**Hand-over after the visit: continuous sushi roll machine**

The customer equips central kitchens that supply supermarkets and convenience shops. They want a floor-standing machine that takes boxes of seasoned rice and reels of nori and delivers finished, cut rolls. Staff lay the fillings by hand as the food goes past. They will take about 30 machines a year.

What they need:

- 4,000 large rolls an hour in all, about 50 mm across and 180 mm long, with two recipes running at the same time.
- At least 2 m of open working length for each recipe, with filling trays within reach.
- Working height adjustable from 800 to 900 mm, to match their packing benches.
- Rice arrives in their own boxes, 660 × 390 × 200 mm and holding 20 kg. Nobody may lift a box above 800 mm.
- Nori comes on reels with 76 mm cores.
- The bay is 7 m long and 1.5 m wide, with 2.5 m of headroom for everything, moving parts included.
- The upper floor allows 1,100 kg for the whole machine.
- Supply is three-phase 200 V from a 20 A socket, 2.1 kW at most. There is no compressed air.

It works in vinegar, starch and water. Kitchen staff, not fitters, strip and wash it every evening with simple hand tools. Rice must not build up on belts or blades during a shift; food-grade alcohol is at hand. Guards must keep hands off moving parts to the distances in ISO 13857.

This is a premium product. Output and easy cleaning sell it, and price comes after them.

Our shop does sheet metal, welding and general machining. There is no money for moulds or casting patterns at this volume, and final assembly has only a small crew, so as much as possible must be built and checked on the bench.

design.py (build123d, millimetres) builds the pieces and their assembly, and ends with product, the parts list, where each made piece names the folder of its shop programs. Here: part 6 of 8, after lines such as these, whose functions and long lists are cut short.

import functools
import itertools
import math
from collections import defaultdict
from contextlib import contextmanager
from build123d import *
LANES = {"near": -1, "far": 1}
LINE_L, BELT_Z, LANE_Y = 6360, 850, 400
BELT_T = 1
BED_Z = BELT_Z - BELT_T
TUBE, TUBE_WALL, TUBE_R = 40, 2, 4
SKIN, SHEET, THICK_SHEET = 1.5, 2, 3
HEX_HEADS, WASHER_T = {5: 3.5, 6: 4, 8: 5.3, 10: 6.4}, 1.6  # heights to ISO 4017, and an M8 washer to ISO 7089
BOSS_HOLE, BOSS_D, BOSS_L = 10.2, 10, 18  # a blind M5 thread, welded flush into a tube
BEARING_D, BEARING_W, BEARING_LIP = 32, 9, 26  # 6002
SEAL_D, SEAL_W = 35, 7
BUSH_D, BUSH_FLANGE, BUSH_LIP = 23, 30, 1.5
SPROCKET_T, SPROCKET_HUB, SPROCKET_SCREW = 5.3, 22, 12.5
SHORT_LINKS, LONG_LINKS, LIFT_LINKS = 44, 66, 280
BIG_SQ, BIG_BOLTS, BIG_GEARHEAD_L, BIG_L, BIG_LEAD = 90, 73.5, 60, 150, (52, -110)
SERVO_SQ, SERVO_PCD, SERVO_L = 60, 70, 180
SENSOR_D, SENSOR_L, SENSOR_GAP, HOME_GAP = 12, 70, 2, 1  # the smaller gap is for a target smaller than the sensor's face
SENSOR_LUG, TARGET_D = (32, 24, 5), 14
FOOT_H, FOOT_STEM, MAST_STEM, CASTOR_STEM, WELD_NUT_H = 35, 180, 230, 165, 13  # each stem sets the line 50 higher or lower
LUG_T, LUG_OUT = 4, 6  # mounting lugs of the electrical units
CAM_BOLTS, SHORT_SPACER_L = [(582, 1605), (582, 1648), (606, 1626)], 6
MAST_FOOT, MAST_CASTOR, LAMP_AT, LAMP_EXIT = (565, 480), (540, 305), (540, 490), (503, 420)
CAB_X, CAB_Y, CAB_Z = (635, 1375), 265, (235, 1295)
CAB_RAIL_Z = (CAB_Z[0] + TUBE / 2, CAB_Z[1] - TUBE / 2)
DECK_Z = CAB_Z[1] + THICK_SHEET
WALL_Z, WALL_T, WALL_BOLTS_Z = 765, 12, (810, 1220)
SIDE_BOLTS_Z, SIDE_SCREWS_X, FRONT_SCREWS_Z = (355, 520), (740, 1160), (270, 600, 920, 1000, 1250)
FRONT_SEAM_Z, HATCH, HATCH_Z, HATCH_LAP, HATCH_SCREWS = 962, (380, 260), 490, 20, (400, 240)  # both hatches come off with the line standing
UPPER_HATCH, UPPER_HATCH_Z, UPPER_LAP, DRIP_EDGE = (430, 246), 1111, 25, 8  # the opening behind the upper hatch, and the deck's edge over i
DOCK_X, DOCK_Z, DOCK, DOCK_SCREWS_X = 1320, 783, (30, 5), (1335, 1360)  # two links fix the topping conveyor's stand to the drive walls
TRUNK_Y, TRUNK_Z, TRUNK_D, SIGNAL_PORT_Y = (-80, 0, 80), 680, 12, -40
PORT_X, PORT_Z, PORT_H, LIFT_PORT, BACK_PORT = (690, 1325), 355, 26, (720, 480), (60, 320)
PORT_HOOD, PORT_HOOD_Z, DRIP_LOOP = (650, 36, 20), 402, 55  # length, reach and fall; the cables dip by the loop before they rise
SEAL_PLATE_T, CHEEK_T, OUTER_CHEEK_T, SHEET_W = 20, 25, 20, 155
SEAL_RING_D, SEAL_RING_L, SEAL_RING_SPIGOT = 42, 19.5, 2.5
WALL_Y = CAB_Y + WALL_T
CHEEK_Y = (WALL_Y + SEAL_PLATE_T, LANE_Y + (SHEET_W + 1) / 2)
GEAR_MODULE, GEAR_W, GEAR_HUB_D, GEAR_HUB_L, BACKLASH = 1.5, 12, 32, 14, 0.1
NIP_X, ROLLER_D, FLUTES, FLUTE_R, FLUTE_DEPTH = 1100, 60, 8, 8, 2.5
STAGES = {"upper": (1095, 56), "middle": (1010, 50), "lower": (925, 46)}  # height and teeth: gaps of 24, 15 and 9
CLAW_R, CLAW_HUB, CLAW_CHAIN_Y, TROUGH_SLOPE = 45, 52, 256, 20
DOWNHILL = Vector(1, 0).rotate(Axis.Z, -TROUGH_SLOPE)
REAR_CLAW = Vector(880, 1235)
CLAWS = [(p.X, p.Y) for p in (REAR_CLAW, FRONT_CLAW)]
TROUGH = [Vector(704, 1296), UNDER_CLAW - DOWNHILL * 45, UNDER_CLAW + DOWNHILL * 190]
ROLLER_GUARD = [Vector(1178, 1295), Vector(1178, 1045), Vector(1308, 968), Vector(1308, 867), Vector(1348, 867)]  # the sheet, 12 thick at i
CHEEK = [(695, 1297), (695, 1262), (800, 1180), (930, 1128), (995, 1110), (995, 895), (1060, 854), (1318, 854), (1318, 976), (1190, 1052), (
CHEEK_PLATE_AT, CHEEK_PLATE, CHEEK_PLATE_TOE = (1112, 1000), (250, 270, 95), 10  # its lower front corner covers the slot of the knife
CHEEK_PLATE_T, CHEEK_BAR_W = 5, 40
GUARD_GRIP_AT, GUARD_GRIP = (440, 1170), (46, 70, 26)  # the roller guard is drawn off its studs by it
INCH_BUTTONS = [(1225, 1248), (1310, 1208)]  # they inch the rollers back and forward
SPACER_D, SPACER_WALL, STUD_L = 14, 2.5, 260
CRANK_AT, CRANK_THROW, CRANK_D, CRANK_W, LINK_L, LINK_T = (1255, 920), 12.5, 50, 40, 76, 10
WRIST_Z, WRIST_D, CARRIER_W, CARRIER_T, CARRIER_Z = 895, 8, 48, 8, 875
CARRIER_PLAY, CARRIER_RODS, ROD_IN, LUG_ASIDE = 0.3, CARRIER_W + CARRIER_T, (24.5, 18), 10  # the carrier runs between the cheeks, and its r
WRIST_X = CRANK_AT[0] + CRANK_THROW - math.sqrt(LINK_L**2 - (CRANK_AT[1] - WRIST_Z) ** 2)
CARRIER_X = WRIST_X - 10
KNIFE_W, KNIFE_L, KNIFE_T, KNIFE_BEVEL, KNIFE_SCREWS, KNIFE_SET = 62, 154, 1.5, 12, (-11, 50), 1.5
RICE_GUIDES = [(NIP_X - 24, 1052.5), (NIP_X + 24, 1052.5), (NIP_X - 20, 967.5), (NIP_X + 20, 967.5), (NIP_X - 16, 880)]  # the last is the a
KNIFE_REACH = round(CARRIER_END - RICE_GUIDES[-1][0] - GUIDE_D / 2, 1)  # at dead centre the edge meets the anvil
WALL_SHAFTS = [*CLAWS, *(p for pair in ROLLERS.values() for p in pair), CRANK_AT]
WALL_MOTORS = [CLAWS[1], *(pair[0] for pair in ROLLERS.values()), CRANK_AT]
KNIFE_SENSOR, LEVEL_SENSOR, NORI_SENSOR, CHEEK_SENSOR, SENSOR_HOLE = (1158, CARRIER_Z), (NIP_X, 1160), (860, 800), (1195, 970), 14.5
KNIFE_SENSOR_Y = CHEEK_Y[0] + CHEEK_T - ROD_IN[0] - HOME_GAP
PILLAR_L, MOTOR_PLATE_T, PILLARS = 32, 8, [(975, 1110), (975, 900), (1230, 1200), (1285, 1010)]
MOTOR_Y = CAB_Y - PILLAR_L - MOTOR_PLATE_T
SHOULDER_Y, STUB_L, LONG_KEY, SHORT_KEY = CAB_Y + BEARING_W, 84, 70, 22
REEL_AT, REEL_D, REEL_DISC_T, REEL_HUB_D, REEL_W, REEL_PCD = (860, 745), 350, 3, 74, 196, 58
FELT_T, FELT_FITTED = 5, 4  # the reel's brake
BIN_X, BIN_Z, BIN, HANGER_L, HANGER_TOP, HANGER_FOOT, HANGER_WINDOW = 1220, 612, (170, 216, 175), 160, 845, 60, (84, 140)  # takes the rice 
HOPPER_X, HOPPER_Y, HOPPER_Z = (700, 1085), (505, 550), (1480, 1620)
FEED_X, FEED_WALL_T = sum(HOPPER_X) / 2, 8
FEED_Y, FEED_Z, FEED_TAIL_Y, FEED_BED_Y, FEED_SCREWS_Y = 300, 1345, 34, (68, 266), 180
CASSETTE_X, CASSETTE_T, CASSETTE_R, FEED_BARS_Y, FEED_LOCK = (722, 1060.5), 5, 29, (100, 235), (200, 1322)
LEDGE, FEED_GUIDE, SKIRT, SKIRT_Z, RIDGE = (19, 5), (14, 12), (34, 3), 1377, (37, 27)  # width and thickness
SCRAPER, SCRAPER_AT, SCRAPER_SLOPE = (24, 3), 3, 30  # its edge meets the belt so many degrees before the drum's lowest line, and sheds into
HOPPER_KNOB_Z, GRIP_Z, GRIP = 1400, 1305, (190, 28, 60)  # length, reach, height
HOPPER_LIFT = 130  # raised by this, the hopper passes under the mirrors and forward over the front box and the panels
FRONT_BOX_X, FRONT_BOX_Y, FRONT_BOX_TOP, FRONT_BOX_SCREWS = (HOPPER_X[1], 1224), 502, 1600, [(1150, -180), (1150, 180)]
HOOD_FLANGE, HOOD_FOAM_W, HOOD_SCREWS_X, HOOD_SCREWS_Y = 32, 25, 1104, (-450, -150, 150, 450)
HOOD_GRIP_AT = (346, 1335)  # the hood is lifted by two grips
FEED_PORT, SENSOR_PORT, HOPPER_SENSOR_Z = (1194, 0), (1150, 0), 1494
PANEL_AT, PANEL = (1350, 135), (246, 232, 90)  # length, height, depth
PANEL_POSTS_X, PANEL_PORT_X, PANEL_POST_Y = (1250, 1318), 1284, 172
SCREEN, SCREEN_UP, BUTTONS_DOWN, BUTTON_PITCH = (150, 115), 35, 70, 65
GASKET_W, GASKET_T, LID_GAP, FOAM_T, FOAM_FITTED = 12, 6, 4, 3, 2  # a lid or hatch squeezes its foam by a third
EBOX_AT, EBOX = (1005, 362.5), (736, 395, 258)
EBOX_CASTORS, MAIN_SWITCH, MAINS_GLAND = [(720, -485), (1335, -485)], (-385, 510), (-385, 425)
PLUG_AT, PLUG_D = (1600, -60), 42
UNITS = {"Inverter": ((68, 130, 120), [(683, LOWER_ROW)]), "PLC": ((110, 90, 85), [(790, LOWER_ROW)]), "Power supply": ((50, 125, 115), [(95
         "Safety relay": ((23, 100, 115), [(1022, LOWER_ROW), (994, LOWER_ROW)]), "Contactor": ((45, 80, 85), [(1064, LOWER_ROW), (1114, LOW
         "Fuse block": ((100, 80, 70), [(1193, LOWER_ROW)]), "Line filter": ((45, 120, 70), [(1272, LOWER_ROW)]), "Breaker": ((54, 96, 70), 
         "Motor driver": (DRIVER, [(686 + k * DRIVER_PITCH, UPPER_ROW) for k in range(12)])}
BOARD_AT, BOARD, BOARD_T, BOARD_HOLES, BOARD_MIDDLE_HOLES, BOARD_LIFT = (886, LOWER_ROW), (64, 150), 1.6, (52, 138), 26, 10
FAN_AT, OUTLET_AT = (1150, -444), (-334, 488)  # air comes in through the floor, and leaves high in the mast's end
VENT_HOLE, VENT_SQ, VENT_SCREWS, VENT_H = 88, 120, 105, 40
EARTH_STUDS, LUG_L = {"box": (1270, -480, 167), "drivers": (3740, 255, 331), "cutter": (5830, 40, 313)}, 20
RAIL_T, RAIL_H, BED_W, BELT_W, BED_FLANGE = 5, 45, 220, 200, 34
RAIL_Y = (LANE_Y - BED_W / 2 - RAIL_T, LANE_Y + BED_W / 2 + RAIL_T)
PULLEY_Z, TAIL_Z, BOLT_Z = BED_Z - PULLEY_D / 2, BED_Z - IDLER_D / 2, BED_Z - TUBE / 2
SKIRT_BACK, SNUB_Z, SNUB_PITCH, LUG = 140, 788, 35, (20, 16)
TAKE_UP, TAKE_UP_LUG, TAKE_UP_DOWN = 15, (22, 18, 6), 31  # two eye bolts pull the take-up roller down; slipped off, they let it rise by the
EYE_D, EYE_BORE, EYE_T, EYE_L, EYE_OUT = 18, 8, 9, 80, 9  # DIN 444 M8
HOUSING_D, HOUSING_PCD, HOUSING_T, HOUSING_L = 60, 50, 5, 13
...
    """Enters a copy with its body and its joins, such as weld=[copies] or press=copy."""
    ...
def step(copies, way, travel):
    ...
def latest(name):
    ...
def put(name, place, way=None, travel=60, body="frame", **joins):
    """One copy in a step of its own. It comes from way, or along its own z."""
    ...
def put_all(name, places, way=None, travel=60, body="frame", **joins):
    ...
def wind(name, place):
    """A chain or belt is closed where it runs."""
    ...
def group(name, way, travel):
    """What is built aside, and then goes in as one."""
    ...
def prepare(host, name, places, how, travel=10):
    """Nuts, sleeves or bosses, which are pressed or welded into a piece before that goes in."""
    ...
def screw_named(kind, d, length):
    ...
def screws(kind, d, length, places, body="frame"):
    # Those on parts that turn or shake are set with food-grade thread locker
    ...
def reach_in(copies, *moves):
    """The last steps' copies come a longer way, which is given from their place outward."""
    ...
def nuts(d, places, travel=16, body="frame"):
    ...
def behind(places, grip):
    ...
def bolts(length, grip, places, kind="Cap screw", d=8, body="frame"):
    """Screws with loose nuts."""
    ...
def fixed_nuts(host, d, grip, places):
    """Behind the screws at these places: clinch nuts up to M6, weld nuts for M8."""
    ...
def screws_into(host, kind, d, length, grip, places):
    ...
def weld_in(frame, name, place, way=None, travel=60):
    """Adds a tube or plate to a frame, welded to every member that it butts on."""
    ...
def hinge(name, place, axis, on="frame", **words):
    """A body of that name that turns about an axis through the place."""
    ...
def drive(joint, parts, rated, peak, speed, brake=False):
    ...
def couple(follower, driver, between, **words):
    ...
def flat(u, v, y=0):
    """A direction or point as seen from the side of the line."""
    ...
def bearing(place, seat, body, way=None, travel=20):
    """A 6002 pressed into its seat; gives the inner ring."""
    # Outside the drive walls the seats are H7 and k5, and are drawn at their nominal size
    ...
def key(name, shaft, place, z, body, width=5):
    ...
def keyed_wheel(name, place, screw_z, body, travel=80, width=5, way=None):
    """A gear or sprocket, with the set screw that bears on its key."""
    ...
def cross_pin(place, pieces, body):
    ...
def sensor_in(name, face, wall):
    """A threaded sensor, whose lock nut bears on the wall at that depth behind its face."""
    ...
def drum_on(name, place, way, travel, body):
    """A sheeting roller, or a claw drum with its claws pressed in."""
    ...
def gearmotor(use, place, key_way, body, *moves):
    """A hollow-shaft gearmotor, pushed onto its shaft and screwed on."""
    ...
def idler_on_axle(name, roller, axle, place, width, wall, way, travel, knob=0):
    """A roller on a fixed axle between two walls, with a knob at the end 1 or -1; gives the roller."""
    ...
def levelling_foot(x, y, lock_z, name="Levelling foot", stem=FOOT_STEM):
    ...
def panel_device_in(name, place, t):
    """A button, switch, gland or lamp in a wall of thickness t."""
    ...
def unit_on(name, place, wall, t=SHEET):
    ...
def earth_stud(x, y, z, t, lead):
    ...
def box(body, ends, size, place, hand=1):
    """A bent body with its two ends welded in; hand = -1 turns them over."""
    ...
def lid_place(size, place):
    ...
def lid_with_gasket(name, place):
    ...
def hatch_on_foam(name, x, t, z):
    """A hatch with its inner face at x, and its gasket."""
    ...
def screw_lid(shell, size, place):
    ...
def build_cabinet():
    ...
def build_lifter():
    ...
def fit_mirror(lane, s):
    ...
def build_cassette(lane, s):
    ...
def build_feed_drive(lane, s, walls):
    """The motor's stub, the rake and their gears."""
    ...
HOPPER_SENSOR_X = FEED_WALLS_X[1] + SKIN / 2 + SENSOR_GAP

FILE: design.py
def scraper_place(s):
    edge = Vector(FEED_X, s * FEED_Y, FEED_Z) - Z.rotate(Axis.X, s * SCRAPER_AT) * (ROLLER_D / 2 + BELT_T)
    down, up = (way.rotate(Axis.X, -s * SCRAPER_SLOPE) for way in (Y * s, Z))
    return at(*(edge + (down * SCRAPER[0] - up * SCRAPER[1]) / 2), up, down)

def build_feed_unit():
    walls, ties, ledge_z = [], [], FEED_Z - CASSETTE_R
    for k, name, x in zip((1, -1), ("Rear", "Front"), FEED_WALLS_X):
        face = x + k * FEED_WALL_T / 2
        with group(f"{name.lower()} feed wall", X, 60):
            walls.append(put(f"{name} feed wall", across(x, 0, DECK_Z), weld=ties))
            ledge = put("Feed ledge", at(face + k * LEDGE[0] / 2, 0, ledge_z - LEDGE[1] / 2), X * k, weld=walls[-1])
            put("Feed guide", at(face + k * FEED_GUIDE[0] / 2, 0, ledge_z + FEED_GUIDE[1] / 2, Y), X * k, weld=[walls[-1], ledge])
            put("Feed skirt", at(face + k * SKIRT[0] / 2, 0, SKIRT_Z + SKIRT[1] / 2), X * k, weld=walls[-1])
        if k > 0:
            ties.append(put("Feed ridge", across(FEED_X, 0, SKIRT_Z + SKIRT[1] + 1), X, weld=walls))
            ties += put_all("Feed scraper", [scraper_place(s) for s in LANES.values()], X, weld=walls)
    back, lug_x = put("Front box back", side(FRONT_BOX_X[0], 0, DECK_Z), X, weld=walls[-1]), FRONT_BOX_X[0] + SHEET + SENSOR_LUG[2]
    put("Sensor lug", across(lug_x - SENSOR_LUG[2] / 2, 0, HOPPER_SENSOR_Z), weld=back)
    sensor_in("Safety sensor", at(HOPPER_SENSOR_X, 0, HOPPER_SENSOR_Z, -X), lug_x - HOPPER_SENSOR_X)
    for lane, s in LANES.items():
        build_feed_drive(lane, s, walls)
        with group(f"{lane} cassette", Y * s, 520):
            build_cassette(lane, s)
        put("Lock screw", at(HOPPER_X[0], s * FEED_LOCK[0], FEED_LOCK[1], -X), travel=32)


def build_hopper():
    ends = [put("Hopper end", across(FEED_X, -HOPPER_Y[0], HOPPER_Z[0], -1))]
    walls = [put(name, across(x, 0, HOPPER_Z[0]), Y, weld=ends) for name, x in zip(("Hopper back", "Hopper wall"), FEED_WALLS_X)]
    ends.append(put("Hopper end", across(FEED_X, HOPPER_Y[0], HOPPER_Z[0]), Y, weld=walls))
    for s, end in zip(LANES.values(), ends):
        put("Hopper grip", across(FEED_X, s * (HOPPER_Y[0] + SKIN), GRIP_Z, s), Y * s, weld=end)
    put("Splash guard", at(FEED_WALLS_X[1] + SKIN / 2, 0, HOPPER_Z[1], Z, Y), weld=walls)


def panel_place(s):
    return at(PANEL_AT[0], s * PANEL_AT[1], DECK_Z + PILLAR_L + PANEL[1] / 2, Y * s, -X * s)


def fit_panel(lane, s):
    place, feet = panel_place(s), [at(x, s * PANEL_POST_Y, DECK_Z) for x in PANEL_POSTS_X]
    put_all("Pillar", feet)
    with group(f"{lane} panel", Y * s, 100):
        shell = box(f"{lane.title()} panel body", ["Panel end"] * 2, PANEL, place)
        put("Twin grommet", at(PANEL_PORT_X, s * PANEL_POST_Y, DECK_Z + PILLAR_L, -Z), travel=10, snap=shell)
    bolts(45, THICK_SHEET + PILLAR_L + SHEET, [foot * at(0, 0, -THICK_SHEET, -Z) for foot in feet])
    lid = lid_place(PANEL, place)
    with group(f"{lane} panel lid", Y * s, 60):
        face = lid_with_gasket("Panel", lid)
        bezel = copy_of("Touch panel", lid * Pos(0, SCREEN_UP))
        step([bezel, copy_of("Touch screen", lid * Pos(0, SCREEN_UP), glue=bezel)], Y * s, 40)
        screws_into(face, "Cap screw", 4, 10, LUG_T + SHEET, [lid * Pos(u, v + SCREEN_UP, LUG_T) for u, v in SCREEN_HOLES])
        for name, u in PANEL_BUTTONS.items():
            panel_device_in(name, lid * Pos(u, -BUTTONS_DOWN), SHEET)
    screw_lid(shell, PANEL, place)


def build_deck():
    with group("feed unit", Z, 60):
        build_feed_unit()
    screws("Button screw", 5, 16, [at(x, y, CAB_Z[1], -Z) for x, y in FEED_SCREWS])
    back, under = latest("Front box back"), FRONT_BOX_TOP - SHEET
    screws_into(back, "Button screw", 5, 10, THICK_SHEET + SHEET, [at(x, y, CAB_Z[1], -Z) for x, y in FRONT_BOX_SCREWS])
    for lane, s in LANES.items():
        fit_panel(lane, s)
    with group("front box", Z, HOOD_H + 10):
        hood = put("Front box", side(FRONT_BOX_X[0], 0, DECK_Z))
        for s in LANES.values():
            put("Front box end", side(mid(FRONT_BOX_X) - SHEET / 2, s * (FRONT_BOX_Y - SHEET / 2), (DECK_Z + under) / 2), Y * s, 20, weld=hood)
        put_all("Oval grip", fixed_nuts(hood, 5, SHEET, [across(FRONT_BOX_X[1], y, z) for y, z in both([HOOD_GRIP_AT])]), travel=12)
        put("Front box gasket", at(HOOD_SCREWS_X, 0, under), -Z, 10, glue=hood)
    screws_into(back, "Button screw", 5, 10, 2 * SHEET + FOAM_FITTED, [at(HOOD_SCREWS_X, y, FRONT_BOX_TOP) for y in HOOD_SCREWS_Y])


def shaft_keys():
    """The name and the key's direction of each shaft in the drive wall. Gears mesh and chains lie as the keys stand, and each roller's flutes meet its mate's lands."""
    uphill = flat(-DOWNHILL.Y, DOWNHILL.X)
    shafts = {"rear claws": uphill, "front claws": -uphill}
    for stage, (_, teeth) in STAGES.items():
        half_teeth = 2 * (teeth // (2 * FLUTES)) + 1
        shafts |= {f"{stage} rollers": -X, f"{stage} counter roller": X.rotate(Axis.Y, half_teeth * 180 / teeth)}
    return dict(zip(WALL_SHAFTS, (shafts | {"knife crank": -Z}).items()))


def build_drive_wall(lane, s):
    out, wheels = Y * s, {}
    wall = put(f"{lane.title()} drive wall", side(CAB_X[0], s * CAB_Y, WALL_Z))
    bores = [at(x, s * WALL_Y, z, out) for x, z in WALL_SHAFTS]
    for place, holder in zip(bores, put_all("Seal ring", bores, travel=10, weld=wall)):
        put("Shaft seal", place * Pos(0, 0, SEAL_RING_L - SEAL_W), travel=10, press=holder)
    put_all("Stud", [at(x, s * (CAB_Y - 8 + STUD_L), z, out) for x, z in STUDS], travel=25)
    nuts(8, [at(x, s * CAB_Y, z, -out) for x, z in STUDS])
    put("Seal plate", side(CRANK_AT[0], s * (WALL_Y + SEAL_PLATE_T / 2), CRANK_AT[1]), out, STUD_L)
    for (x, z), (name, key_way) in shaft_keys().items():
        place = at(x, s * SHOULDER_Y, z, out, key_way)
        body = hinge(f"{lane} {name}", place, -Y if "claws" in name else Y)
        inner = bearing(at(x, s * CAB_Y, z, out), wall, body, -out)
        shaft = put("Roller shaft", place, travel=120, body=body, press=inner)
        key("Long key", shaft, place, STUB_KEY_Z, body)
        if "claws" in name:
            wheels[name] = keyed_wheel("Sprocket", at(x, s * CLAW_CHAIN_Y, z, -out, key_way), SPROCKET_SCREW, body)
        elif "roller" in name:
            wheels[name] = keyed_wheel(f"{name.split()[0].title()} gear", at(x, s * (CAB_Y - 1), z, -out, key_way), GEAR_W + GEAR_HUB_L / 2, body)
    chain = wind("Short chain", at(REAR_CLAW.X, s * CLAW_CHAIN_Y, REAR_CLAW.Y, -Y, flat(DOWNHILL.X, DOWNHILL.Y)))
    couple(f"{lane} rear claws", f"{lane} front claws", [wheels["rear claws"], wheels["front claws"]], belt=chain)
    for stage in STAGES:
        couple(f"{lane} {stage} counter roller", f"{lane} {stage} rollers", [wheels[f"{stage} counter roller"], wheels[f"{stage} rollers"]], ratio=-1)
    for name, (x, z), y in (("Proximity switch", KNIFE_SENSOR, KNIFE_SENSOR_Y), ("Photo sensor", NORI_SENSOR, CHEEK_Y[0]),
                            ("Photo sensor", LEVEL_SENSOR, CHEEK_Y[0] + CHEEK_T), ("Safety sensor", CHEEK_SENSOR, CHEEK_Y[0] + CHEEK_T)):
        sensor_in(name, at(x, s * y, z, out), y - CAB_Y)
    for x, z in INCH_BUTTONS:
        panel_device_in("Inch button", at(x, s * WALL_Y, z, out), WALL_T)
    put_all("Pillar", [at(x, s * CAB_Y, z, -out) for x, z in PILLARS])
    put("Motor plate", side(CRANK_AT[0], s * (MOTOR_Y + MOTOR_PLATE_T / 2), CRANK_AT[1]), -out)
    screws("Cap screw", 8, 50, [at(x, s * MOTOR_Y, z, -out) for x, z in PILLARS])
    for x, z in WALL_MOTORS:
        name, key_way = shaft_keys()[x, z]
        if name == "knife crank":
            drive(f"{lane} {name}", gearmotor("Knife", at(x, s * MOTOR_Y, z, out, -Z), key_way, f"{lane} {name}"), 2.7, 4, 1200)
        else:
            drive(f"{lane} {name}", gearmotor("Rice", at(x, s * MOTOR_Y, z, out, -X), key_way, f"{lane} {name}"), 16, 24, 240)


def build_knife(lane, s):
    out, y, crank, knife = Y * s, s * LANE_Y, f"{lane} knife crank", f"{lane} knife"
    centre, wrist = flat(CRANK_AT[0] + CRANK_THROW, CRANK_AT[1], y), flat(WRIST_X, WRIST_Z, y)
    inner, outer = (at(CRANK_AT[0], y + s * k * (CRANK_W + SHAFT_SPACER_L) / 2, CRANK_AT[1], out) for k in (-1, 1))
    put("Shaft spacer", inner, travel=200, body=crank)
    put("Eccentric", at(*centre, out), travel=130, body=crank)
    with group(knife, out, 230):
        carrier = put("Knife carrier", at(CARRIER_X, y, CARRIER_Z), body=knife)
        put_all("Carrier rod", [at(CARRIER_X + k * CARRIER_RODS / 2, y, CARRIER_Z, out) for k in (-1, 1)], Z, body=knife, weld=carrier)
        put("Knife lug", side(*(wrist - out * LUG_ASIDE)), Z, body=knife, weld=carrier)
        put("Sheet knife", at(CARRIER_X - KNIFE_REACH, y, CARRIER_Z + CARRIER_T / 2), body=knife)
        screws("Button screw", 5, 10, [at(CARRIER_X + KNIFE_SCREWS[0], y + k * KNIFE_SCREWS[1], CARRIER_Z + CARRIER_T / 2 + KNIFE_T) for k in (-1, 1)], knife)
    link = at(*centre, out, wrist - centre)
    put("Knife link", link, travel=120, body=hinge(f"{lane} knife link", link, Y, crank))
    put("Wrist screw", at(*(wrist - out * (LUG_ASIDE - CARRIER_T / 2)), out), travel=25, body=knife)
    put("Shaft spacer", outer, travel=100, body=crank)
    JOINTS.append({"name": knife, "type": "slide", "on": "frame", "moves": knife, "at": [CARRIER_X, y, CARRIER_Z], "axis": [-1, 0, 0]})
    LOOPS.append({"between": [f"{lane} knife link", knife], "at": xyz(wrist), "axis": [0, 1, 0]})


def build_roller_unit(lane, s):
    out, y, bare = Y * s, s * LANE_Y, CHEEK_Y[1] + OUTER_CHEEK_T
    with group(f"{lane} drive wall", out, 160):
        build_drive_wall(lane, s)
    bolts(75, WALL_T + TUBE, [at(x, s * WALL_Y, z, out) for x, z in WALL_BOLTS[:2]])
    reach_in([latest("Nut M8")], -out * 160, X * span(CAB_X))
    screws("Cap screw", 8, 50, [at(x, s * (CAB_Y - TUBE), z, -out) for x, z in WALL_BOLTS[2:]])
    with group(f"{lane} inner cheek", out, 230):
        inner = put("Cheek", side(CRANK_AT[0], s * (CHEEK_Y[0] + CHEEK_T / 2), CRANK_AT[1]))
        put_all("Rice guide", [at(x, y, z, out) for x, z in RICE_GUIDES], travel=30, press=inner)
    for (x, z), (name, key_way) in list(shaft_keys().items())[:-1]:
        drum_on("Claw drum" if "claws" in name else "Sheeting roller", at(x, y, z, out, key_way), out, 200, f"{lane} {name}")
    build_knife(lane, s)
    spacers = [at(x, s * (CHEEK_Y[0] + CHEEK_T), z, out) for x, z in STUDS]
    for name, start, pair in (("Roller guard", ROLLER_GUARD[0], spacers[2:4]), ("Trough floor", TROUGH[0], spacers[:2])):
        with group(f"{lane} {name.lower()}", out, 210):
            sheet = put(name, side(start.X, y, start.Y))
            put_all("Cheek spacer", pair, travel=170, weld=sheet)
            if name == "Trough floor":
                put("Cheek spacer", spacers[4], travel=170, weld=put("Rear guard", side(REAR_GUARD[0].X, y, REAR_GUARD[0].Y), -Z, weld=sheet))
            else:
                grip = at(start.X + SKIN / 2 + BOSS_L, s * GUARD_GRIP_AT[0], GUARD_GRIP_AT[1], X, Z)
                put("Threaded boss", grip, travel=10, weld=sheet)
                put("Oval grip", grip, travel=12)
    with group(f"{lane} outer cheek", out, FEELER_L + 30):
        outer = put("Outer cheek", side(CRANK_AT[0], s * (CHEEK_Y[1] + OUTER_CHEEK_T / 2), CRANK_AT[1]))
        put("Cheek feeler", at(CHEEK_SENSOR[0], s * CHEEK_Y[1], CHEEK_SENSOR[1], out), -out, 25, press=outer)
        put("Spill lip", across(FEED_X, s * bare, CHEEK[0][1], s), out, 10)
        screws("Button screw", 5, 16, [at(x, s * (bare + SKIN), z, out) for x, z in SPILL_LIP_HOLES])
    face = bare + CHEEK_PLATE_T
    for name, (x, z), shafts in (("Cheek plate", CHEEK_PLATE_AT, WALL_SHAFTS[len(CLAWS):]), ("Claw plate", CLAWS[0], CLAWS)):
        with group(f"{lane} {name.lower()}", out, 30):
            holder = put(name, side(x, s * (face - CHEEK_PLATE_T / 2), z))
            put_all("Cheek bush", [at(x, s * face, z, out) for x, z in shafts], travel=15, press=holder)
    seats = [at(x, s * (bare if (x, z) == STUDS[2] else face), z, out) for x, z in STUDS]
    put_all("Washer", seats, travel=30)
    locked, *by_hand = [seat * Pos(0, 0, WASHER_T) for seat in seats]
    put_all("Knurled nut", by_hand, travel=30)
    put("Short spacer", locked, travel=20)
    nuts(8, [locked * Pos(0, 0, SHORT_SPACER_L)], 20)  # the rollers are laid bare only with a tool


def fit_reel(lane, s):
    out = Y * s
    place = at(REEL_AT[0], s * LANE_Y, REEL_AT[1], out)
    put("Reel spindle", place * Pos(0, 0, CAB_Y + SHEET - LANE_Y))
    screws("Cap screw", 8, 55, [place * at(0, 0, CAB_Y - TUBE - LANE_Y, -Z)])
    body = hinge(f"{lane} reel", place, Y)
    with group(body, out, 220):
        hub = put("Reel hub", place, body=body)
        for k in (-1, 1):
            put("Long bush", place * at(0, 0, k * REEL_W / 2, Z * k), travel=25, body=body, press=hub)
            put("Reel disc", place * Pos(0, 0, k * (REEL_W + REEL_DISC_T) / 2), out * k, 10, body)
            if k > 0:
                put("Reel spider", place * Pos(0, 0, (REEL_W + SHEET) / 2 + REEL_DISC_T), travel=10, body=body)
            put_all("Thumb screw" if k > 0 else screw_named("Button screw", 5, 16), [place * at(u, v, k * (REEL_W / 2 + REEL_DISC_T + SHEET * (k > 0)), Z * k) for u, v in circle_of(3, REEL_PCD)], travel=18, body=body)
    end = REEL_W / 2 + BUSH_LIP + FELT_FITTED
    put("Friction washer", place * Pos(0, 0, REEL_W / 2 + BUSH_LIP), travel=10)
    put("Large washer", place * Pos(0, 0, end), travel=10)
    put("Star screw", place * Pos(0, 0, end + 2), travel=20)


EBOX_PLACE = side(EBOX_AT[0], EBOX_Y, EBOX_AT[1])


def fit_vent(name, place, wall):
    put(name, place, travel=20)
    screws_into(wall, "Cap screw", 4, 10, LUG_T + SHEET, [place * Pos(u, v, LUG_T) for u, v in corners(0, 0, VENT_SCREWS)])


def build_electrical_box():
    shell = box("Electrical box", ["Mast end", "Switch end"], EBOX, EBOX_PLACE)
    earth_stud(*EARTH_STUDS["box"], SHEET, Y)
    fit_vent("Filter fan", at(*FAN_AT, EBOX_AT[1] - EBOX[1] / 2, -Z, -X), shell)
    put("Small grommet", at(EBOX_AT[0] - EBOX[0] / 2, -LAMP_EXIT[0], LAMP_EXIT[1], -X), travel=10)
    for name, (y, z) in (("Main switch", MAIN_SWITCH), ("Cable gland", MAINS_GLAND)):
        panel_device_in(name, at(EBOX_AT[0] + EBOX[0] / 2, y, z, X), SHEET)
    for name, (_, spots) in UNITS.items():
        for u, v in in_ebox(spots):
            unit_on(name, EBOX_PLACE * Pos(u, v, SHEET), shell)
    board = EBOX_PLACE * Pos(*in_ebox([BOARD_AT])[0], SHEET)
    prepare(shell, "Board standoff", [board * at(u, v, BOARD_LIFT, -Z) for u, v in board_posts()], "press", 15)
    put("Interlock board", board * Pos(0, 0, BOARD_LIFT))
    screws("Cap screw", 4, 10, [board * Pos(u, v, BOARD_LIFT + BOARD_T) for u, v in board_posts()])
    floor, (wheel, _, height, trail) = EBOX_AT[1] - EBOX[1] / 2, SMALL_WHEEL
    for x, y in EBOX_CASTORS:
        with group(f"castor at {x}", -Z, CASTOR_STEM):
            step([copy_of("Stem castor fork", at(x, y, height)), copy_of("Stem castor wheel", at(x - trail, y, wheel / 2, Y))], Z, 0)
            nuts(16, [at(x, y, floor - NUTS[16][1])], height + CASTOR_STEM - floor + 10)
        nuts(16, [at(x, y, floor + SHEET)], height + CASTOR_STEM - floor)


def front_port(y):
    return at(CAB_X[1] + SHEET, y, TRUNK_Z, X)


LIFT_GROMMET, BACK_GROMMET = at(LIFT_PORT[0], CAB_Y + SHEET, LIFT_PORT[1], Y), at(CAB_X[0] - SHEET, *BACK_PORT, -X)


def build_supply():
    build_cabinet()
    build_lifter()
    build_deck()
    for lane, s in LANES.items():
        place = side(CAB_X[0], s * (CAB_Y + SHEET / 2), CAB_Z[0])
        if s > 0:
            reach_in([put("Far side panel", place, Y, 15)], X * 30, Y * 60)
        else:
            with group("near side panel", -Y, 60):
                put("Port hood", across(mid(PORT_X), -CAB_Y, PORT_HOOD_Z), Y, weld=put("Near side panel", place))
            with group("electrical box", -Y, 60):
                build_electrical_box()
        bolts(55, TUBE + SHEET * (1 + (s < 0)), [at(x, s * (CAB_Y + SHEET * (1 + (s < 0))), z, Y * s) for x, z in (FAR_BOLTS if s > 0 else SIDE_BOLTS)])
    screws("Button screw", 5, 10, [at(x, CAB_Y + SHEET, CAB_RAIL_Z[0], Y) for x in SIDE_SCREWS_X])
    put("Port edging", side(mid(PORT_X), EBOX_Y, PORT_Z), travel=10)
    put("Triple grommet", LIFT_GROMMET, travel=10, snap=latest("Far side panel"))
    put("Triple grommet", BACK_GROMMET, travel=10, snap=latest("Cabinet back"))
    fit_vent("Outlet filter", at(EBOX_AT[0] - EBOX[0] / 2, *OUTLET_AT, -X, -Y), latest("Mast end"))
    for lane, s in LANES.items():
        build_roller_unit(lane, s)
        fit_reel(lane, s)
        fit_mirror(lane, s)
    with group("hopper", Z, HOPPER_LIFT):
        build_hopper()
    reach_in(["hopper"], X * (CAB_X[1] - HOPPER_X[0]))
    for lane, s in LANES.items():
        rear, front = (at(x, s * (HOPPER_Y[0] + SKIN), HOPPER_KNOB_Z, Y * s) for x in FEED_WALLS_X)
        put("Small star screw", rear, travel=12)
        put(screw_named("Button screw", 5, 10), front, travel=12)
    with group("cabinet front", X, 20):
        front = put("Cabinet front", across(CAB_X[1] + SHEET / 2, 0, CAB_Z[0]))
        put_all("Trunk grommet", [front_port(y) for y in TRUNK_Y], travel=10, snap=front)
        put("Triple grommet", front_port(SIGNAL_PORT_Y), travel=10, snap=front)
    screws("Button screw", 5, 10, [at(CAB_X[1] + SHEET, y, z, X) for y, z in FRONT_SCREWS if z < FRONT_SEAM_Z])
    seat = CAB_X[1] + SHEET + FOAM_FITTED
    hatch_on_foam("Upper hatch", seat, SHEET, UPPER_HATCH_Z)
    fixed_nuts(front, 5, 2 * SHEET + FOAM_FITTED, [at(seat + SHEET, y, z, X) for y, z in UPPER_MIDDLE_SCREWS])
    screws("Button screw", 5, 16, [at(seat + SHEET, y, z, X) for y, z in UPPER_SCREWS])
    hatch_on_foam("Lower hatch", seat, SKIN, HATCH_Z)
    screws_into(front, "Button screw", 5, 10, SKIN + FOAM_FITTED + SHEET, [at(seat + SKIN, y, z, X) for y, z in corners(0, HATCH_Z, *HATCH_SCREWS)])
    with group("electrical box lid", -Y, 30):
        lid_with_gasket("Electrical box", lid_place(EBOX, EBOX_PLACE))
    screw_lid(latest("Electrical box"), EBOX, EBOX_PLACE)
    put("Mains plug", at(*PLUG_AT, PLUG_D / 2, Y), Z)


# ---------------------------------------------------------------- The conveyor modules

def capped(frame, name, start, length, axis, ref=None, way=Z):
    """A tube with both ends welded shut."""
    weld_in(frame, name, at(*start, axis, ref), way)
    for k, end in ((-1, start), (1, start + axis * length)):
        weld_in(frame, "Tube cap", at(*(end + axis * k * SHEET / 2), axis * k), travel=10)


def bottle_place(s):
    return at(BOTTLE_AT[0], s * BOTTLE_AT[1], LOW_RAIL_Z + TUBE / 2 + THICK_SHEET, Z, Y * s)


def fit_bottles():
    for k, s in enumerate(LANES.values(), 1):
        put("Alcohol dispenser", bottle_place(s), Z, 30)
        screws_into(f"Bottle shelf-{k}", "Cap screw", 4, 10, LUG_T + THICK_SHEET, [bottle_place(s) * Pos(i * BOTTLE_SCREWS / 2, 0, LUG_T) for i in (-1, 1)])


def build_stand(unit):
    frame, name, first = [], unit["name"], unit["legs"][0]
    for x in unit["legs"]:
        capped(frame, "Foot tube", Vector(x, -FOOT_TUBE_L / 2, FOOT_TUBE_Z), FOOT_TUBE_L, Y)
        for s in LANES.values():
            weld_in(frame, "Weld nut", at(x, s * FOOT_Y, FOOT_TUBE_Z - TUBE / 2, -Z))
            weld_in(frame, "Box leg" if x == TOPPING["legs"][1] else "Frame leg", at(x, s * FRAME_Y, LEG_Z[0]))
        weld_in(frame, "Frame cross rail", at(x, -FRAME_CROSS_L / 2, LOW_RAIL_Z, Y), X)
        if x == first:
            for s in LANES.values():
                weld_in(frame, f"{name} low rail", at(first + TUBE / 2, s * FRAME_Y, LOW_RAIL_Z, X), Y * s)
    for s in LANES.values():
        if unit is TOPPING:
            weld_in(frame, "Middle post", at(MID_POST_X, s * FRAME_Y, LOW_RAIL_Z + TUBE / 2))
        capped(frame, f"{name} top rail", Vector(unit["top"][0], s * FRAME_Y, BOLT_Z), span(unit["top"]), X)
    for x in unit["legs"]:
        weld_in(frame, "Frame cross rail", at(x, -FRAME_CROSS_L / 2, BOLT_Z, Y), Z)
    for x in (unit["duct"][0], mid(unit["duct"])):
        weld_in(frame, f"{name} duct", at(x, 0, LOW_RAIL_Z + TUBE / 2, X), Z)
    for s in LANES.values():
        if unit is TOPPING:
            weld_in(frame, "Docking link", side(mid(DOCK_ENDS), s * (WALL_Y + DOCK[1] / 2), DOCK_Z), -X)
            for x in TABLE_POSTS_X:
                weld_in(frame, "Table post", at(x, s * FRAME_Y, BED_Z))
            capped(frame, "Table rail", Vector(TABLE_X[0], s * FRAME_Y, TABLE_RAIL_Z), span(TABLE_X), X, Y * s)
        else:
            weld_in(frame, "Cutter beam", at(BEAM_X[0], s * FRAME_Y, LOW_RAIL_Z, X), Y * s)
            weld_in(frame, "Bottle shelf", bottle_place(s) * Pos(0, 0, -THICK_SHEET / 2))
            weld_in(frame, "Cutter leg", at(CUTTER_LEG_X, s * FRAME_Y, CUTTER_LEG_Z), X)
            weld_in(frame, "Foot cap", at(CUTTER_LEG_X, s * FRAME_Y, CUTTER_LEG_Z - THICK_SHEET / 2), -Z)
            weld_in(frame, "Weld nut", at(CUTTER_LEG_X, s * FRAME_Y, CUTTER_LEG_Z - THICK_SHEET, -Z))
    if unit is ROLLING:
        weld_in(frame, "Frame cross rail", at(CUTTER_LEG_X, -FRAME_CROSS_L / 2, LOW_RAIL_Z, Y), X)


def stand_on_feet():
    under, joined = FOOT_TUBE_Z - TUBE / 2 - WELD_NUT_H, (TOPPING["legs"][1], ROLLING["legs"][0])
    for s in LANES.values():
        put("Tie strap", at(mid(joined), s * FOOT_Y, under - STRAP_T / 2), -Z, 10)
        for x in TOPPING["legs"] + ROLLING["legs"]:
            levelling_foot(x, s * FOOT_Y, under - STRAP_T * (x in joined))
        levelling_foot(CUTTER_LEG_X, s * FRAME_Y, CUTTER_LEG_Z - THICK_SHEET - WELD_NUT_H)


BED_INSIDE = RAIL_Y[0] + RAIL_T + SHEET

def build_belt_drive(unit, label, s, bed, rail):
    """The pulley in its bearings, the gearmotor and their chain. Gives the pulley's lagging."""
    out, head, (motor_x, motor_z) = Y * s, unit["head"], motor_at(unit)
    run = flat(head - motor_x, PULLEY_Z - motor_z).normalized()
    slack = flat(-run.Z, run.X)
    place = at(head, s * LANE_Y, PULLEY_Z, out, -slack)
    body = hinge(f"{label} pulley", place, Y)
    with group(body, X, 70):
        shaft = put("Pulley shaft", place, body=body)
        discs = [put("Pulley disc", place * at(0, 0, k * (BED_W / 2 - 2), -Z * k), out * k, 70, body, weld=shaft) for k in (-1, 1)]
        tube = put("Pulley tube", place * Pos(0, 0, 2 - BED_W / 2), travel=250, body=body, weld=discs)
        sleeve = put("Pulley lagging", place, travel=250, body=body, glue=tube)
    for y, way in zip(RAIL_Y, (-out, out)):
        seat = at(head, s * y, PULLEY_Z, way)
        with group(f"{label} bearing at {y:.0f}", way, 50):
            housing = put("Bearing housing", seat)
            JOINS.append([bearing(seat, housing, body, -way), shaft, "press"])
        screws("Cap screw", 4, 10, [seat * Pos(u, v, HOUSING_T) for u, v in circle_of(3, HOUSING_PCD, 60)])
    put("Bearing cap", seat * Pos(0, 0, BEARING_W + 0.5), travel=10, press=housing)
    key("Short key", shaft, place, PULLEY_KEY_Y - LANE_Y + 1, body)
    driven = keyed_wheel("Sprocket", at(head, s * CHAIN_Y, PULLEY_Z, out, -slack), SPROCKET_SCREW, body, 30, way=-out)
    put_all("Mount spacer", [at(x, s * RAIL_Y[0], z, -out) for x, z in mount_posts(unit)])
    face, middle = at(motor_x, s * MOTOR_FACE_Y, motor_z, out, -Z), head + mid(MOUNT_X)
    rotor = hinge(f"{label} belt", face, Y)
    with group(f"{label} motor", -out, 70):
        mount = put(f"{label.capitalize()} mount", at(middle, s * MOTOR_FACE_Y, motor_z))
        for z, way in [(motor_z - MOUNT_DROP + SHEET / 2, -Z), (MOUNT_TOP[unit["name"]] - SHEET / 2, Z)][:1 + (unit is TOPPING)]:
            put("Mount cap", at(middle, s * (MOTOR_FACE_Y + (MOUNT_DEPTH + THICK_SHEET) / 2), z), way, 10, weld=mount)
        drive(rotor, step([copy_of("Belt motor case", face), copy_of("Belt motor shaft", at(*face.position, out, slack), rotor)], -out, 50), 17, 25, 240)
        screws("Cap screw", 8, 16, [face * Pos(u, v, THICK_SHEET) for u, v in corners(0, 0, BIG_BOLTS)])
        driver = keyed_wheel("Sprocket", at(motor_x, s * CHAIN_Y, motor_z, out, slack), SPROCKET_SCREW, rotor, 45)
    high, *low = [at(x, s * MOTOR_FACE_Y, z, -out) for x, z in mount_posts(unit)]
    screws_into(bed, "Cap screw", 8, 75, BED_INSIDE - MOTOR_FACE_Y, [high])
    screws_into(rail, "Cap screw", 8, 75, BED_INSIDE - SHEET - MOTOR_FACE_Y, low)
    size = "Short" if unit["links"] == SHORT_LINKS else "Long"
    couple(body, rotor, [driven, driver], belt=wind(f"{size} chain", at(motor_x, s * CHAIN_Y, motor_z, -Y, run)))
    floor = at(middle, s * MOTOR_PAN_Y[0], motor_z - MOTOR_PAN_DROP, out, -X * s)
    with group(f"{label} motor pan", -Z, 150):
        put("Motor pan end", floor * Pos(0, 0, SHEET / 2), -out, 10, weld=put("Motor pan", floor))
        put("Grommet", at(middle, s * PAN_PORT_Y, motor_z - MOTOR_PAN_DROP, -Z), travel=10)
    screws_into(mount, "Button screw", 5, 10, SHEET + THICK_SHEET, [at(middle + x, s * y, motor_z + z, X * k) for k in (-1, 1) for x, y, z in pan_screws(k)])
    window = at(head + CHAIN_WINDOW_AT[0], s * MOTOR_FACE_Y, CHAIN_WINDOW_AT[1], -out)
    put("Chain cover", window * Pos(0, 0, SKIN / 2), travel=20)
    screws_into(mount, "Button screw", 5, 10, SKIN + THICK_SHEET, [window * Pos(0, k * CHAIN_COVER_SCREWS / 2, SKIN) for k in (-1, 1)])
    return sleeve


def bed_screws(unit, s, y, way, xs):
    """The places of screws that pass a rail from the face at y, and end in weld nuts inside the bed."""
    start, length = bed_x(unit)[0], span(bed_x(unit)) / unit["beds"]
    places = [at(x, s * y, BOLT_Z, Y * s * way) for x in xs]
    for x, place in zip(xs, places):
        bed = f"{unit['name']} bed-{unit['beds'] * (s > 0) + int((x - start) // length) + 1}"
        fixed_nuts(bed, 8, abs(y - LANE_Y) - (LANE_Y - BED_INSIDE), [place])
    return places


def fit_folders(y, bed):
    for x, hand in FOLD_GUIDES:
        top = BED_Z + FOLD_GUIDE[2]
        put("Fold guide", at(x, y + hand * FOLD_GUIDE_Y, BED_Z))
        if x in FOLDER_X:
            put("Folder", at(x, y, top + FOLDER_T / 2, Z * hand), Y * hand)
            top += FOLDER_T
        screws_into(bed, "Cap screw", 6, 70, top - BED_Z + SHEET, [at(x + k * FOLD_GUIDE_SCREWS / 2, y + hand * FOLD_GUIDE_Y, top) for k in (-1, 1)])


def fit_nip_bar(x, y, z):
    put("Nip bar", at(x, y, z, Y), -Z, 80)
    screws("Button screw", 6, 16, [at(x, y + k * (BED_W / 2 + RAIL_T), z, Y * k) for k in (-1, 1)])


def tray_place(unit, s):
    return at(unit["sponge"], s * LANE_Y, sponge_z(unit) - TRAY_DROP - TRAY[1], Y * s, -X * s)


def fit_alcohol_tray(unit, label, s):
    out, place = Y * s, tray_place(unit, s)
    x, _, floor = place.position
    neck = at(x, s * TANK_Y, floor, -Z, out)
    collar = TANK_COLLAR_T * (unit is ROLLING)
    with group(f"{label} alcohol tray", -Z, 50):
        tray = put("Alcohol tray", place)
        ends = [put("Tray end", place * Pos(0, 0, k * (BED_W - SHEET) / 2), out * k, 10, weld=tray) for k in (-1, 1)]
        if collar:
            put("Tank collar", neck, weld=tray)
        put("Small grommet", place * at(TRAY_PORT[0], 0, TRAY_PORT[1], -Y), travel=10, snap=tray)
        pump = put("Sponge pump", at(x, s * TANK_Y, floor + SHEET), travel=TANK_L + 10)
        put("Panel nut", neck * Pos(0, 0, collar), travel=TANK_L)
        put("Wetting pad", at(x, s * LANE_Y, floor + SHEET, Z, out), press=pump)
    for end, face, way in zip(ends, RAIL_Y, (-out, out)):
        screws_into(end, "Button screw", 5, 10, RAIL_T + SHEET, [at(x, s * face, z, way) for x, z in tray_screws(unit)])
    if collar:
        with group(f"{label} alcohol tank", -Z, TANK_L):
            put("Tank bottom", neck * Pos(0, 0, TANK_L), weld=put("Alcohol tank", neck))
        for way in TANK_SCREWS:
            put("Thumb screw", neck * at(*(way * TANK_D / 2 + Z * TANK_SCREWS_DOWN), way, Z), travel=18)
    else:
        put("Pump bottle", neck * Pos(0, 0, PANEL_NUT_H), travel=TANK_L)


def loose_idler(name, place, way):
    """A roller whose axle is pushed through afterwards."""
    return put("Idler", place, way, 140, hinge(name, place, Y))


def fit_take_up(unit, label, s):
    """Each knob pulls its eye bolt down until the set nut meets the lug. Gives the roller."""
    x, z = unit["take_up"]
    place = at(x, s * LANE_Y, z, Y)
    roller = loose_idler(f"{label} take-up", place, -Z)
    put("Take-up axle", place, Y * s, 270)
    for k in (-1, 1):
        eye = at(x, s * LANE_Y + k * (span(RAIL_Y) / 2 + EYE_OUT), z)
        with group(f"{label} eye bolt at {eye.position.Y:.0f}", Y * k, 20):
            put("Eye bolt", eye)
            nuts(8, [eye * at(0, 0, NUTS[8][1] - TAKE_UP_DOWN, -Z)], EYE_L)
        put("Take-up knob" if unit is TOPPING else "Knurled nut", eye * at(0, 0, -TAKE_UP_DOWN - TAKE_UP_LUG[2], -Z), travel=50)
    return roller


def fit_kept_rollers(label, s):
    """The topping belt's tail and the nori guide, whose axles go in from outside. Gives the tail roller."""
    out, face = Y * s, s * RAIL_Y[1]
    tail, _ = (loose_idler(f"{label} {use}", at(x, s * LANE_Y, z, Y), way) for use, (x, z), way in zip(("tail", "nori guide"), KEPT_ROLLERS, (Z, -X)))
    keeper = at(KEEPER_AT[0], face, KEEPER_AT[1], out, flat(*KEPT_ROLLERS[0]) - flat(*KEPT_ROLLERS[1]))
    with group(f"{label} keeper", out, span(RAIL_Y) + 10):
        put("Axle keeper", keeper)
        put_all("Slide axle", [at(x, face, z, out) for x, z in KEPT_ROLLERS], -out, 20)
        screws("Button screw", 6, 16, [at(x, face + s * THICK_SHEET, z, out) for x, z in KEPT_ROLLERS])
    put("Small star screw", keeper * Pos(0, 0, THICK_SHEET), travel=12)
    return tail


def fit_rolling_head(label, s):
    """The cover over the take-up, on its two levers, and the crumb drawer with its red knob."""
    out, face, (x, z) = Y * s, RAIL_Y[1] + COVER_SPACER_L, ROLLING["take_up"]
    with group(f"{label} take-up cover", out, 20):
        cover = put("Take-up cover", side(x, s * (face + SHEET / 2), z))
        put_all("Cover spacer", [at(x, s * face, BOLT_Z, -out) for x in COVER_LEVERS], travel=10, weld=cover)
    for place, angle in zip(bed_screws(ROLLING, s, face + SHEET, 1, COVER_LEVERS), COVER_LEVERS.values()):
        put("Clamp lever", at(*place.position, out, X.rotate(Axis.Y, -angle)), travel=42)
    x, z = DRAWER_AT
    floor = at(x, s * (RAIL_Y[1] - DRAWER_L), z, out, -X * s)
    with group(f"{label} drawer", out, DRAWER_L + 10):
        drawer = put("Crumb drawer", floor)
        put("Tray end", floor * Pos(0, 0, SHEET / 2), -out, 10, weld=drawer)
        put("Drawer front", floor * Pos(0, DRAWER_FRONT_UP, DRAWER_L + SHEET / 2), out, 10, weld=drawer)
    put("Drawer knob", at(x, s * (RAIL_Y[1] + SHEET), DRAWER_KNOB_Z, out), travel=18)


def build_conveyor(unit, lane, s):
    name, out, y, head = unit["name"], Y * s, s * LANE_Y, unit["head"]
    label = f"{lane} {name.lower()}"
    bed, length = [], span(bed_x(unit)) / unit["beds"]
    for start in (bed_x(unit)[0] + k * length for k in range(unit["beds"])):
        bed.append(put(f"{name} bed", at(start, y, BED_Z, X, -Y), weld=bed[-1:]))
        put_all("Bed rib", [across(x, y, BED_Z - SHEET - RIB_H / 2) for x in unit["ribs"] if start < x < start + length], -Z, 40, weld=bed[-1])
    take_x, take_z = unit["take_up"]
    for which, face, k in (("inner", RAIL_Y[0], -s), ("outer", RAIL_Y[1], s)):
        rail = put(f"{name} {which} rail", side(head, s * face - k * RAIL_T / 2, PULLEY_Z), Y * k, weld=bed)
        put("Take-up lug", at(take_x, s * face + k * EYE_OUT, take_z - TAKE_UP_DOWN, Z, X * k), Y * k, weld=rail)
        if unit is TOPPING:
            put("Bin hanger", across(BIN_X, y, BIN_Z - SHEET, k), -Z, 50, weld=rail)
    if unit is ROLLING:
        put_all("Cover rest", [at(cover["x"] + x, s * (RAIL_Y[1] + LUG[1] / 2), BED_Z - RAIL_T / 2) for cover in COVERS.values() for x in COVER_RESTS], out, weld=rail)
        put_all("Cover rest", [at(DRAWER_AT[0] + x, s * (RAIL_Y[0] + RAIL_T + LUG[1] / 2), DRAWER_AT[1] - RAIL_T / 2) for x in DRAWER_RESTS], -Z, weld=latest("Rolling inner rail"))
    fit_nip_bar(nip_bars(unit)[0][0], y, nip_bars(unit)[0][1])
    pulley = build_belt_drive(unit, label, s, bed[-1], latest(f"{name} inner rail"))
    idlers = {"tail": fit_kept_rollers(label, s) if unit is TOPPING else idler_on_axle(f"{label} tail", "Idler", "Idler axle", at(unit["tail"], y, TAIL_Z, Y), BED_W, RAIL_T, Z, 140)}
    for k, (x, z) in enumerate(snubs(unit), 1):
        idlers[f"snub {k}"] = idler_on_axle(f"{label} snub {k}", "Idler", "Idler axle", at(x, y, z, Y), BED_W, RAIL_T, -Z, 140, knob=s * (unit is TOPPING))
    idlers["take-up"] = fit_take_up(unit, label, s)
    for x, z in nip_bars(unit)[1:]:
        fit_nip_bar(x, y, z)
    belt = wind("Topping belt" if unit is TOPPING else "Wrapping belt", side(head, y, PULLEY_Z))
    if unit is ROLLING:
        fit_folders(y, bed[-1])
    x, z = unit["sponge"], sponge_z(unit)
    idlers["sponge"] = idler_on_axle(f"{label} sponge", "Sponge roller", "Idler axle", at(x, y, z, Y), BED_W, RAIL_T, -Z, 70)
    for use, roller in idlers.items():
        couple(f"{label} {use}", f"{label} pulley", [roller, pulley], belt=belt, crossed=use.startswith(("snub", "sponge")))
    fit_alcohol_tray(unit, label, s)
    if unit is ROLLING:
        fit_rolling_head(label, s)


def driver_box_place(s):
    return at(TOPPING["legs"][1] + TUBE / 2, s * DRIVER_BOX_AT[0], DRIVER_BOX_AT[1], X, Y * s)


def driver_box_port(s, k):
    return driver_box_place(s) * at(DRIVER_BOX_PORT[0] - DRIVER_BOX_AT[0], s * k * DRIVER_BOX[1] / 2, DRIVER_BOX_PORT[1], Y * s * k)


def fit_driver_box(lane, s):
    place = driver_box_place(s)
    with group(f"{lane} driver box", X, 20):
        shell = box("Driver box", ["Driver box end"] * 2, DRIVER_BOX, place, -s)
        for k in (-1, 1):
            seat = place * at(k * DRIVER_BOX[0] / 2, -s * BOX_VENT[0], BOX_VENT[1], X * k)
            put("Box vent", seat, travel=12)
            put("Panel nut", seat * at(0, 0, -SHEET, -Z), travel=10)
        x, y, z = EARTH_STUDS["drivers"]
        earth_stud(x, s * y, z, SHEET, -Y * s)
        for k, name in ((-1, "Trunk grommet"), (1, "Twin grommet")):
            put(name, driver_box_port(s, k), travel=10, snap=shell)
        for y in BOX_DRIVERS_Y:
            unit_on("Motor driver", place * Pos(y - DRIVER_BOX_AT[0], 0, SHEET), shell)
    bolts(55, TUBE + SHEET, [at(place.position.X + SHEET, s * FRAME_Y, z, X) for z in DRIVER_BOX_BOLTS_Z])
    with group(f"{lane} driver box lid", X, 30):
        lid_with_gasket("Driver box", lid_place(DRIVER_BOX, place))
    screw_lid(shell, DRIVER_BOX, place)


def fit_bridge(lane, s, stage):
    """The uprights stand the belt's edges up ahead of the folders and after them. The second stage has the press wheel, which seals the lap."""
    x, y, label = BRIDGE_X[stage], s * LANE_Y, f"{lane} stage {stage + 1}"
    with group(label, Z, 140):
        put("Forming bridge", across(x, y, BRIDGE_TOP, s))
        for k, (i, j) in enumerate(UPRIGHTS[stage], 1):
            u, v = x + i * UPRIGHT_X, y + j * UPRIGHT_Y
            place = at(u, v, BRIDGE_TOP - THICK_SHEET)
            with group(f"{label} upright {k}", -Z, 20):
                put("Upright pin", place)
                put("Upright roller", place * Pos(0, 0, -1), travel=UPRIGHT_L + 5, body=hinge(f"{label} upright {k}", place, Z))
            screws("Button screw", 6, 16, [at(u, v, BRIDGE_TOP)])
        if stage:
            place = at(x, y, PRESS_Z, Y * s)
            with group(f"{lane} press wheel", -Z, 200):
                put("Idler axle", place * Pos(0, 0, mid(BRIDGE_Y)))
                put("Press wheel", place, travel=150, body=hinge(f"{lane} press wheel", place, Y))
                for end, k in zip(BRIDGE_Y, (-1, 1)):
                    put("Wheel spacer", place * at(0, 0, end, -Z * k), Y * s * k, 90)
            for end, k in zip(BRIDGE_Y, (-1, 1)):
                screws("Button screw", 6, 16, [place * at(0, 0, end + k * THICK_SHEET, Z * k)])
    put_all("Star screw", bed_screws(ROLLING, s, RAIL_Y[1] + THICK_SHEET, 1, [x]), travel=18)


def fit_cover(lane, s, name):
    cover, deck = COVERS[name], BED_Z + SHEET
    x, top = cover["x"], cover["top"]
    pivot, switch = across(x, s * (COVER_WALL_Y + HINGE_OUT), top - HINGE_DOWN, s), at(cover["switch"], s * SWITCH_Y, BED_Z)
    body, ends = f"{lane} {name.lower()} cover", [pivot * at(0, 0, k * cover["length"] / 2, Z * k) for k in (-1, 1)]
    put("Guard switch", switch)
    screws_into(f"Rolling bed-{1 + (s > 0)}", "Cap screw", 4, 16, SWITCH_SEAT + SHEET, [switch * Pos(k * SWITCH_SCREWS / 2, 0, SWITCH_SEAT) for k in (-1, 1)])
    with group(body, Z, 220):
        wall = put(f"{name} cover wall", across(x, s * COVER_WALL_Y, deck, s))
        put_all("Wall bumper", [at(x + k * (cover["length"] / 2 - BUMPER_IN), s * (COVER_WALL_Y - SHEET), top - BUMPER_DOWN, -Y * s) for k in (-1, 1)], travel=10)
        with group(f"{body} with its magnet", Y * s, 60):
            hood, magnet = put(f"{name} cover", pivot, body=body), switch * at(0, 0, 2 * SWITCH[2] + SWITCH_GAP, -Z)
            tab = put("Magnet tab", at(cover["switch"], s * TAB_Y, magnet.position.Z + THICK_SHEET / 2, Z, X * s), -Y * s, body=body, weld=hood)
            seats = [magnet * Pos(k * SWITCH_SCREWS / 2, 0, SWITCH_SEAT) for k in (-1, 1)]
            put_all("M4 clinch nut", behind(seats, SWITCH_SEAT + THICK_SHEET), travel=10, body=body, press=tab)
            put("Coded magnet", magnet, travel=10, body=body)
            screws("Cap screw", 4, 16, seats, body)
            washers = [put("Pivot washer", end, travel=10, body=body, glue=hood) for end in ends]
        for k, end in enumerate(ends, 1):
            with group(f"{body} pivot {k}", own_axis(end), 15):
                screw = put("Pivot screw", end, body=body)
                put("Pivot washer", end * at(0, 0, PIVOT_SHOULDER, -Z), travel=15, body=body, glue=screw)
            put("Lock nut", end * at(0, 0, -SKIN, -Z), travel=8, body=body)
    hinge(body, pivot, X * s, range=[0, round(COVER_OPEN)], holds_by=[washers[0], wall])
    screws("Button screw", 5, 10, [at(x + k * COVER_WALL_SCREWS, s * FRAME_Y, deck + SHEET) for k in (-1, 0, 1)])
    rest = len(COVER_RESTS) * (len(COVERS) * (s > 0) + list(COVERS).index(name)) + len(DRAWER_RESTS) * (s > 0) + 1
    STOPS.extend([{"joint": body, "at": 0, "between": [hood, f"Cover rest-{rest}"]}, {"joint": body, "at": round(COVER_OPEN), "between": [hood, wall]}])


# ---------------------------------------------------------------- The cutter module

def build_discharge(lane, s):
    out, y, label = Y * s, s * LANE_Y, f"{lane} discharge"
    bed = put("Discharge bed", at(mid(OUT_BED_X), y, BED_Z - THICK_SHEET / 2))
    place = at(OUT_DRIVE[0], y, OUT_DRIVE[1], out, -Z)
    body = hinge(label, place, Y)
    rails = [put("Discharge rail", side(OUT_TAIL, y + k * (OUT_W + RAIL_T) / 2, TAIL_Z), Y * k, weld=bed) for k in (-s, s)]
    put("Discharge block", at(mid(OUT_BOLTS_X), s * (CUTTER_Y + OUT_Y) / 2, OUT_BLOCK_Z, X), -out, weld=rails[0])
    for rail, k in zip(rails, (-1, 1)):
        put("Short bush", place * at(0, 0, k * (OUT_W / 2 + RAIL_T), Z * k), travel=10, press=rail)
    with group(f"{label} drum", -Z, 50):
        drum = put("Discharge drum", place, body=body)
        sleeve = put("Discharge lagging", place, travel=90, body=body, glue=drum)
    shaft = put("Discharge shaft", place, travel=170, body=body)
    cross_pin(place, [shaft, drum], body)
    key("Short key", shaft, place, OUT_KEY_Y - LANE_Y, body)
    rollers = {"tail": (OUT_TAIL, TAIL_Z, Z), "snub": (*OUT_SNUB, -Z), "nose": (OUT_NOSE, TAIL_Z, Z)}
    idlers = {use: idler_on_axle(f"{label} {use}", "Discharge idler", "Discharge axle", at(x, y, z, Y), OUT_W, RAIL_T, way, 60) for use, (x, z, way) in rollers.items()}
    belt = wind("Discharge belt", side(OUT_DRIVE[0], y, OUT_DRIVE[1]))
    for use, roller in idlers.items():
        couple(f"{label} {use}", body, [roller, sleeve], belt=belt, crossed=use == "snub")


BLADE_SENSOR_X = BLADE_X + BLADE_T / 2 + SENSOR_GAP


def build_blade(lane, s, shell):
    y, z = s * BLADE_AT[0], BLADE_AT[1]
    place, seat = at(BLADE_X + BLADE_T / 2, y, z, X, -Y * s), at(CUTTER_IN, y, z, X, Y * s)
    body = hinge(f"{lane} blade", place, -X * s)
    with group(f"{lane} spindle housing", X, 280):
        housing = put("Spindle housing", seat)
        put("Shaft seal", seat * at(0, 0, SEAL_W, -Z), -X, 10, press=housing)
        rings = [bearing(seat * Pos(0, 0, SPINDLE_HOUSING_L - 3 - k * BEARING_W), housing, body, travel=25) for k in (2, 1)]
    screws("Button screw", 5, 16, behind([seat * Pos(u, v) for u, v in circle_of(4, SERVO_PCD)[1:]], THICK_SHEET))
    guard = put(f"{lane.title()} blade guard", across(BLADE_GUARD_X, y, z), -X)
    put("Blade wiper", across(BLADE_GUARD_X, y, z), -X, press=guard)
    sensor_in("Proximity switch", at(BLADE_SENSOR_X, s * BLADE_SENSOR[0], BLADE_SENSOR[1], -X), CUTTER_IN - BLADE_SENSOR_X)
    with group(f"{lane} spindle", -X, 120):
        spindle = put("Blade spindle", place, body=body, press=rings)
        put("Blade dowel", place * Pos(*BLADE_DOWEL_AT, -BLADE_T), -X, 12, body, press=spindle)
    key("Short key", spindle, place, SERVO_KEY_X - place.position.X, body)
    put("Rotary blade", at(BLADE_X, y, z, X * s, -Y * s), -X, 20, body)
    put("End washer", place * at(0, 0, -BLADE_T, -Z), travel=10, body=body)
    screws("Button screw", 6, 16, [place * at(0, 0, -BLADE_T - 2, -Z)], body)
    lid_x = BLADE_GUARD_X - BLADE_LID_T
    with group(f"{lane} blade guard lid", -X, 60):
        lid = put("Blade guard lid", across(lid_x if s > 0 else BLADE_GUARD_X, y, z, s))
        put("Roll funnel", at(lid_x, s * LANE_Y, ROLL_HOLE_Z, -X), travel=10, press=lid)
        put("Lid target", at(lid_x, s * LID_SENSOR[0], LID_SENSOR[1], X), -X, 10, press=lid)
    screws_into(shell, "Cap screw", 6, 55, CUTTER_IN - lid_x, [at(lid_x, s * u, v, -X) for u, v in BLADE_GUARD_BOLTS])
    screws("Button screw", 5, 16, [at(lid_x, s * u, v, -X) for u, v in BLADE_LID_SCREWS])


LID_SENSOR_X, GATE_SENSOR_Y = BLADE_GUARD_X + SENSOR_GAP, OUT_Y - SKIN - 0.5


def fit_tunnel(lane, s):
    """With its gate, which swings freely and hangs plumb before its sensor while the tunnel is on."""
    place = across(GATE_X, s * LANE_Y, GATE_Z)
    body = hinge(f"{lane} gate", place, Y, range=[-GATE_SWING, GATE_SWING])
    with group(f"{lane} tunnel", Z, 90):
        tunnel = put("Discharge tunnel", across(TUNNEL_X, s * LANE_Y, TAIL_Z, s))
        with group(body, -Z, 90):
            arch = put("Gate arch", place, body=body)
            put("Gate rod", place * at(0, 0, 0, X), Z, body=body, weld=arch)
            flags = [put("Gate flag", side(GATE_X, s * LANE_Y + k * (GATE_W + THICK_SHEET) / 2, FLAG_Z), Y * k, body=body, weld=arch) for k in (-1, 1)]
        for k in (-1, 1):
            put("Gate screw", place * at(k * GATE_ROD[1] / 2, 0, 0, X * k), travel=10, body=body)
    STOPS.extend({"joint": body, "at": k * GATE_SWING, "between": [flags[0], tunnel]} for k in (-1, 1))
    for k, name in ((-1, screw_named("Button screw", 5, 10)), (1, "Small star screw")):  # the tunnel comes off only with a tool
        put(name, at(TUNNEL_X + k * TUNNEL_KNOBS / 2, s * (LANE_Y + OUT_W / 2 + RAIL_T + SKIN), TAIL_Z, Y * s), travel=12)


def cutter_port(name):
    return at(CUTTER_IN, *CUTTER_PORTS[name], X)
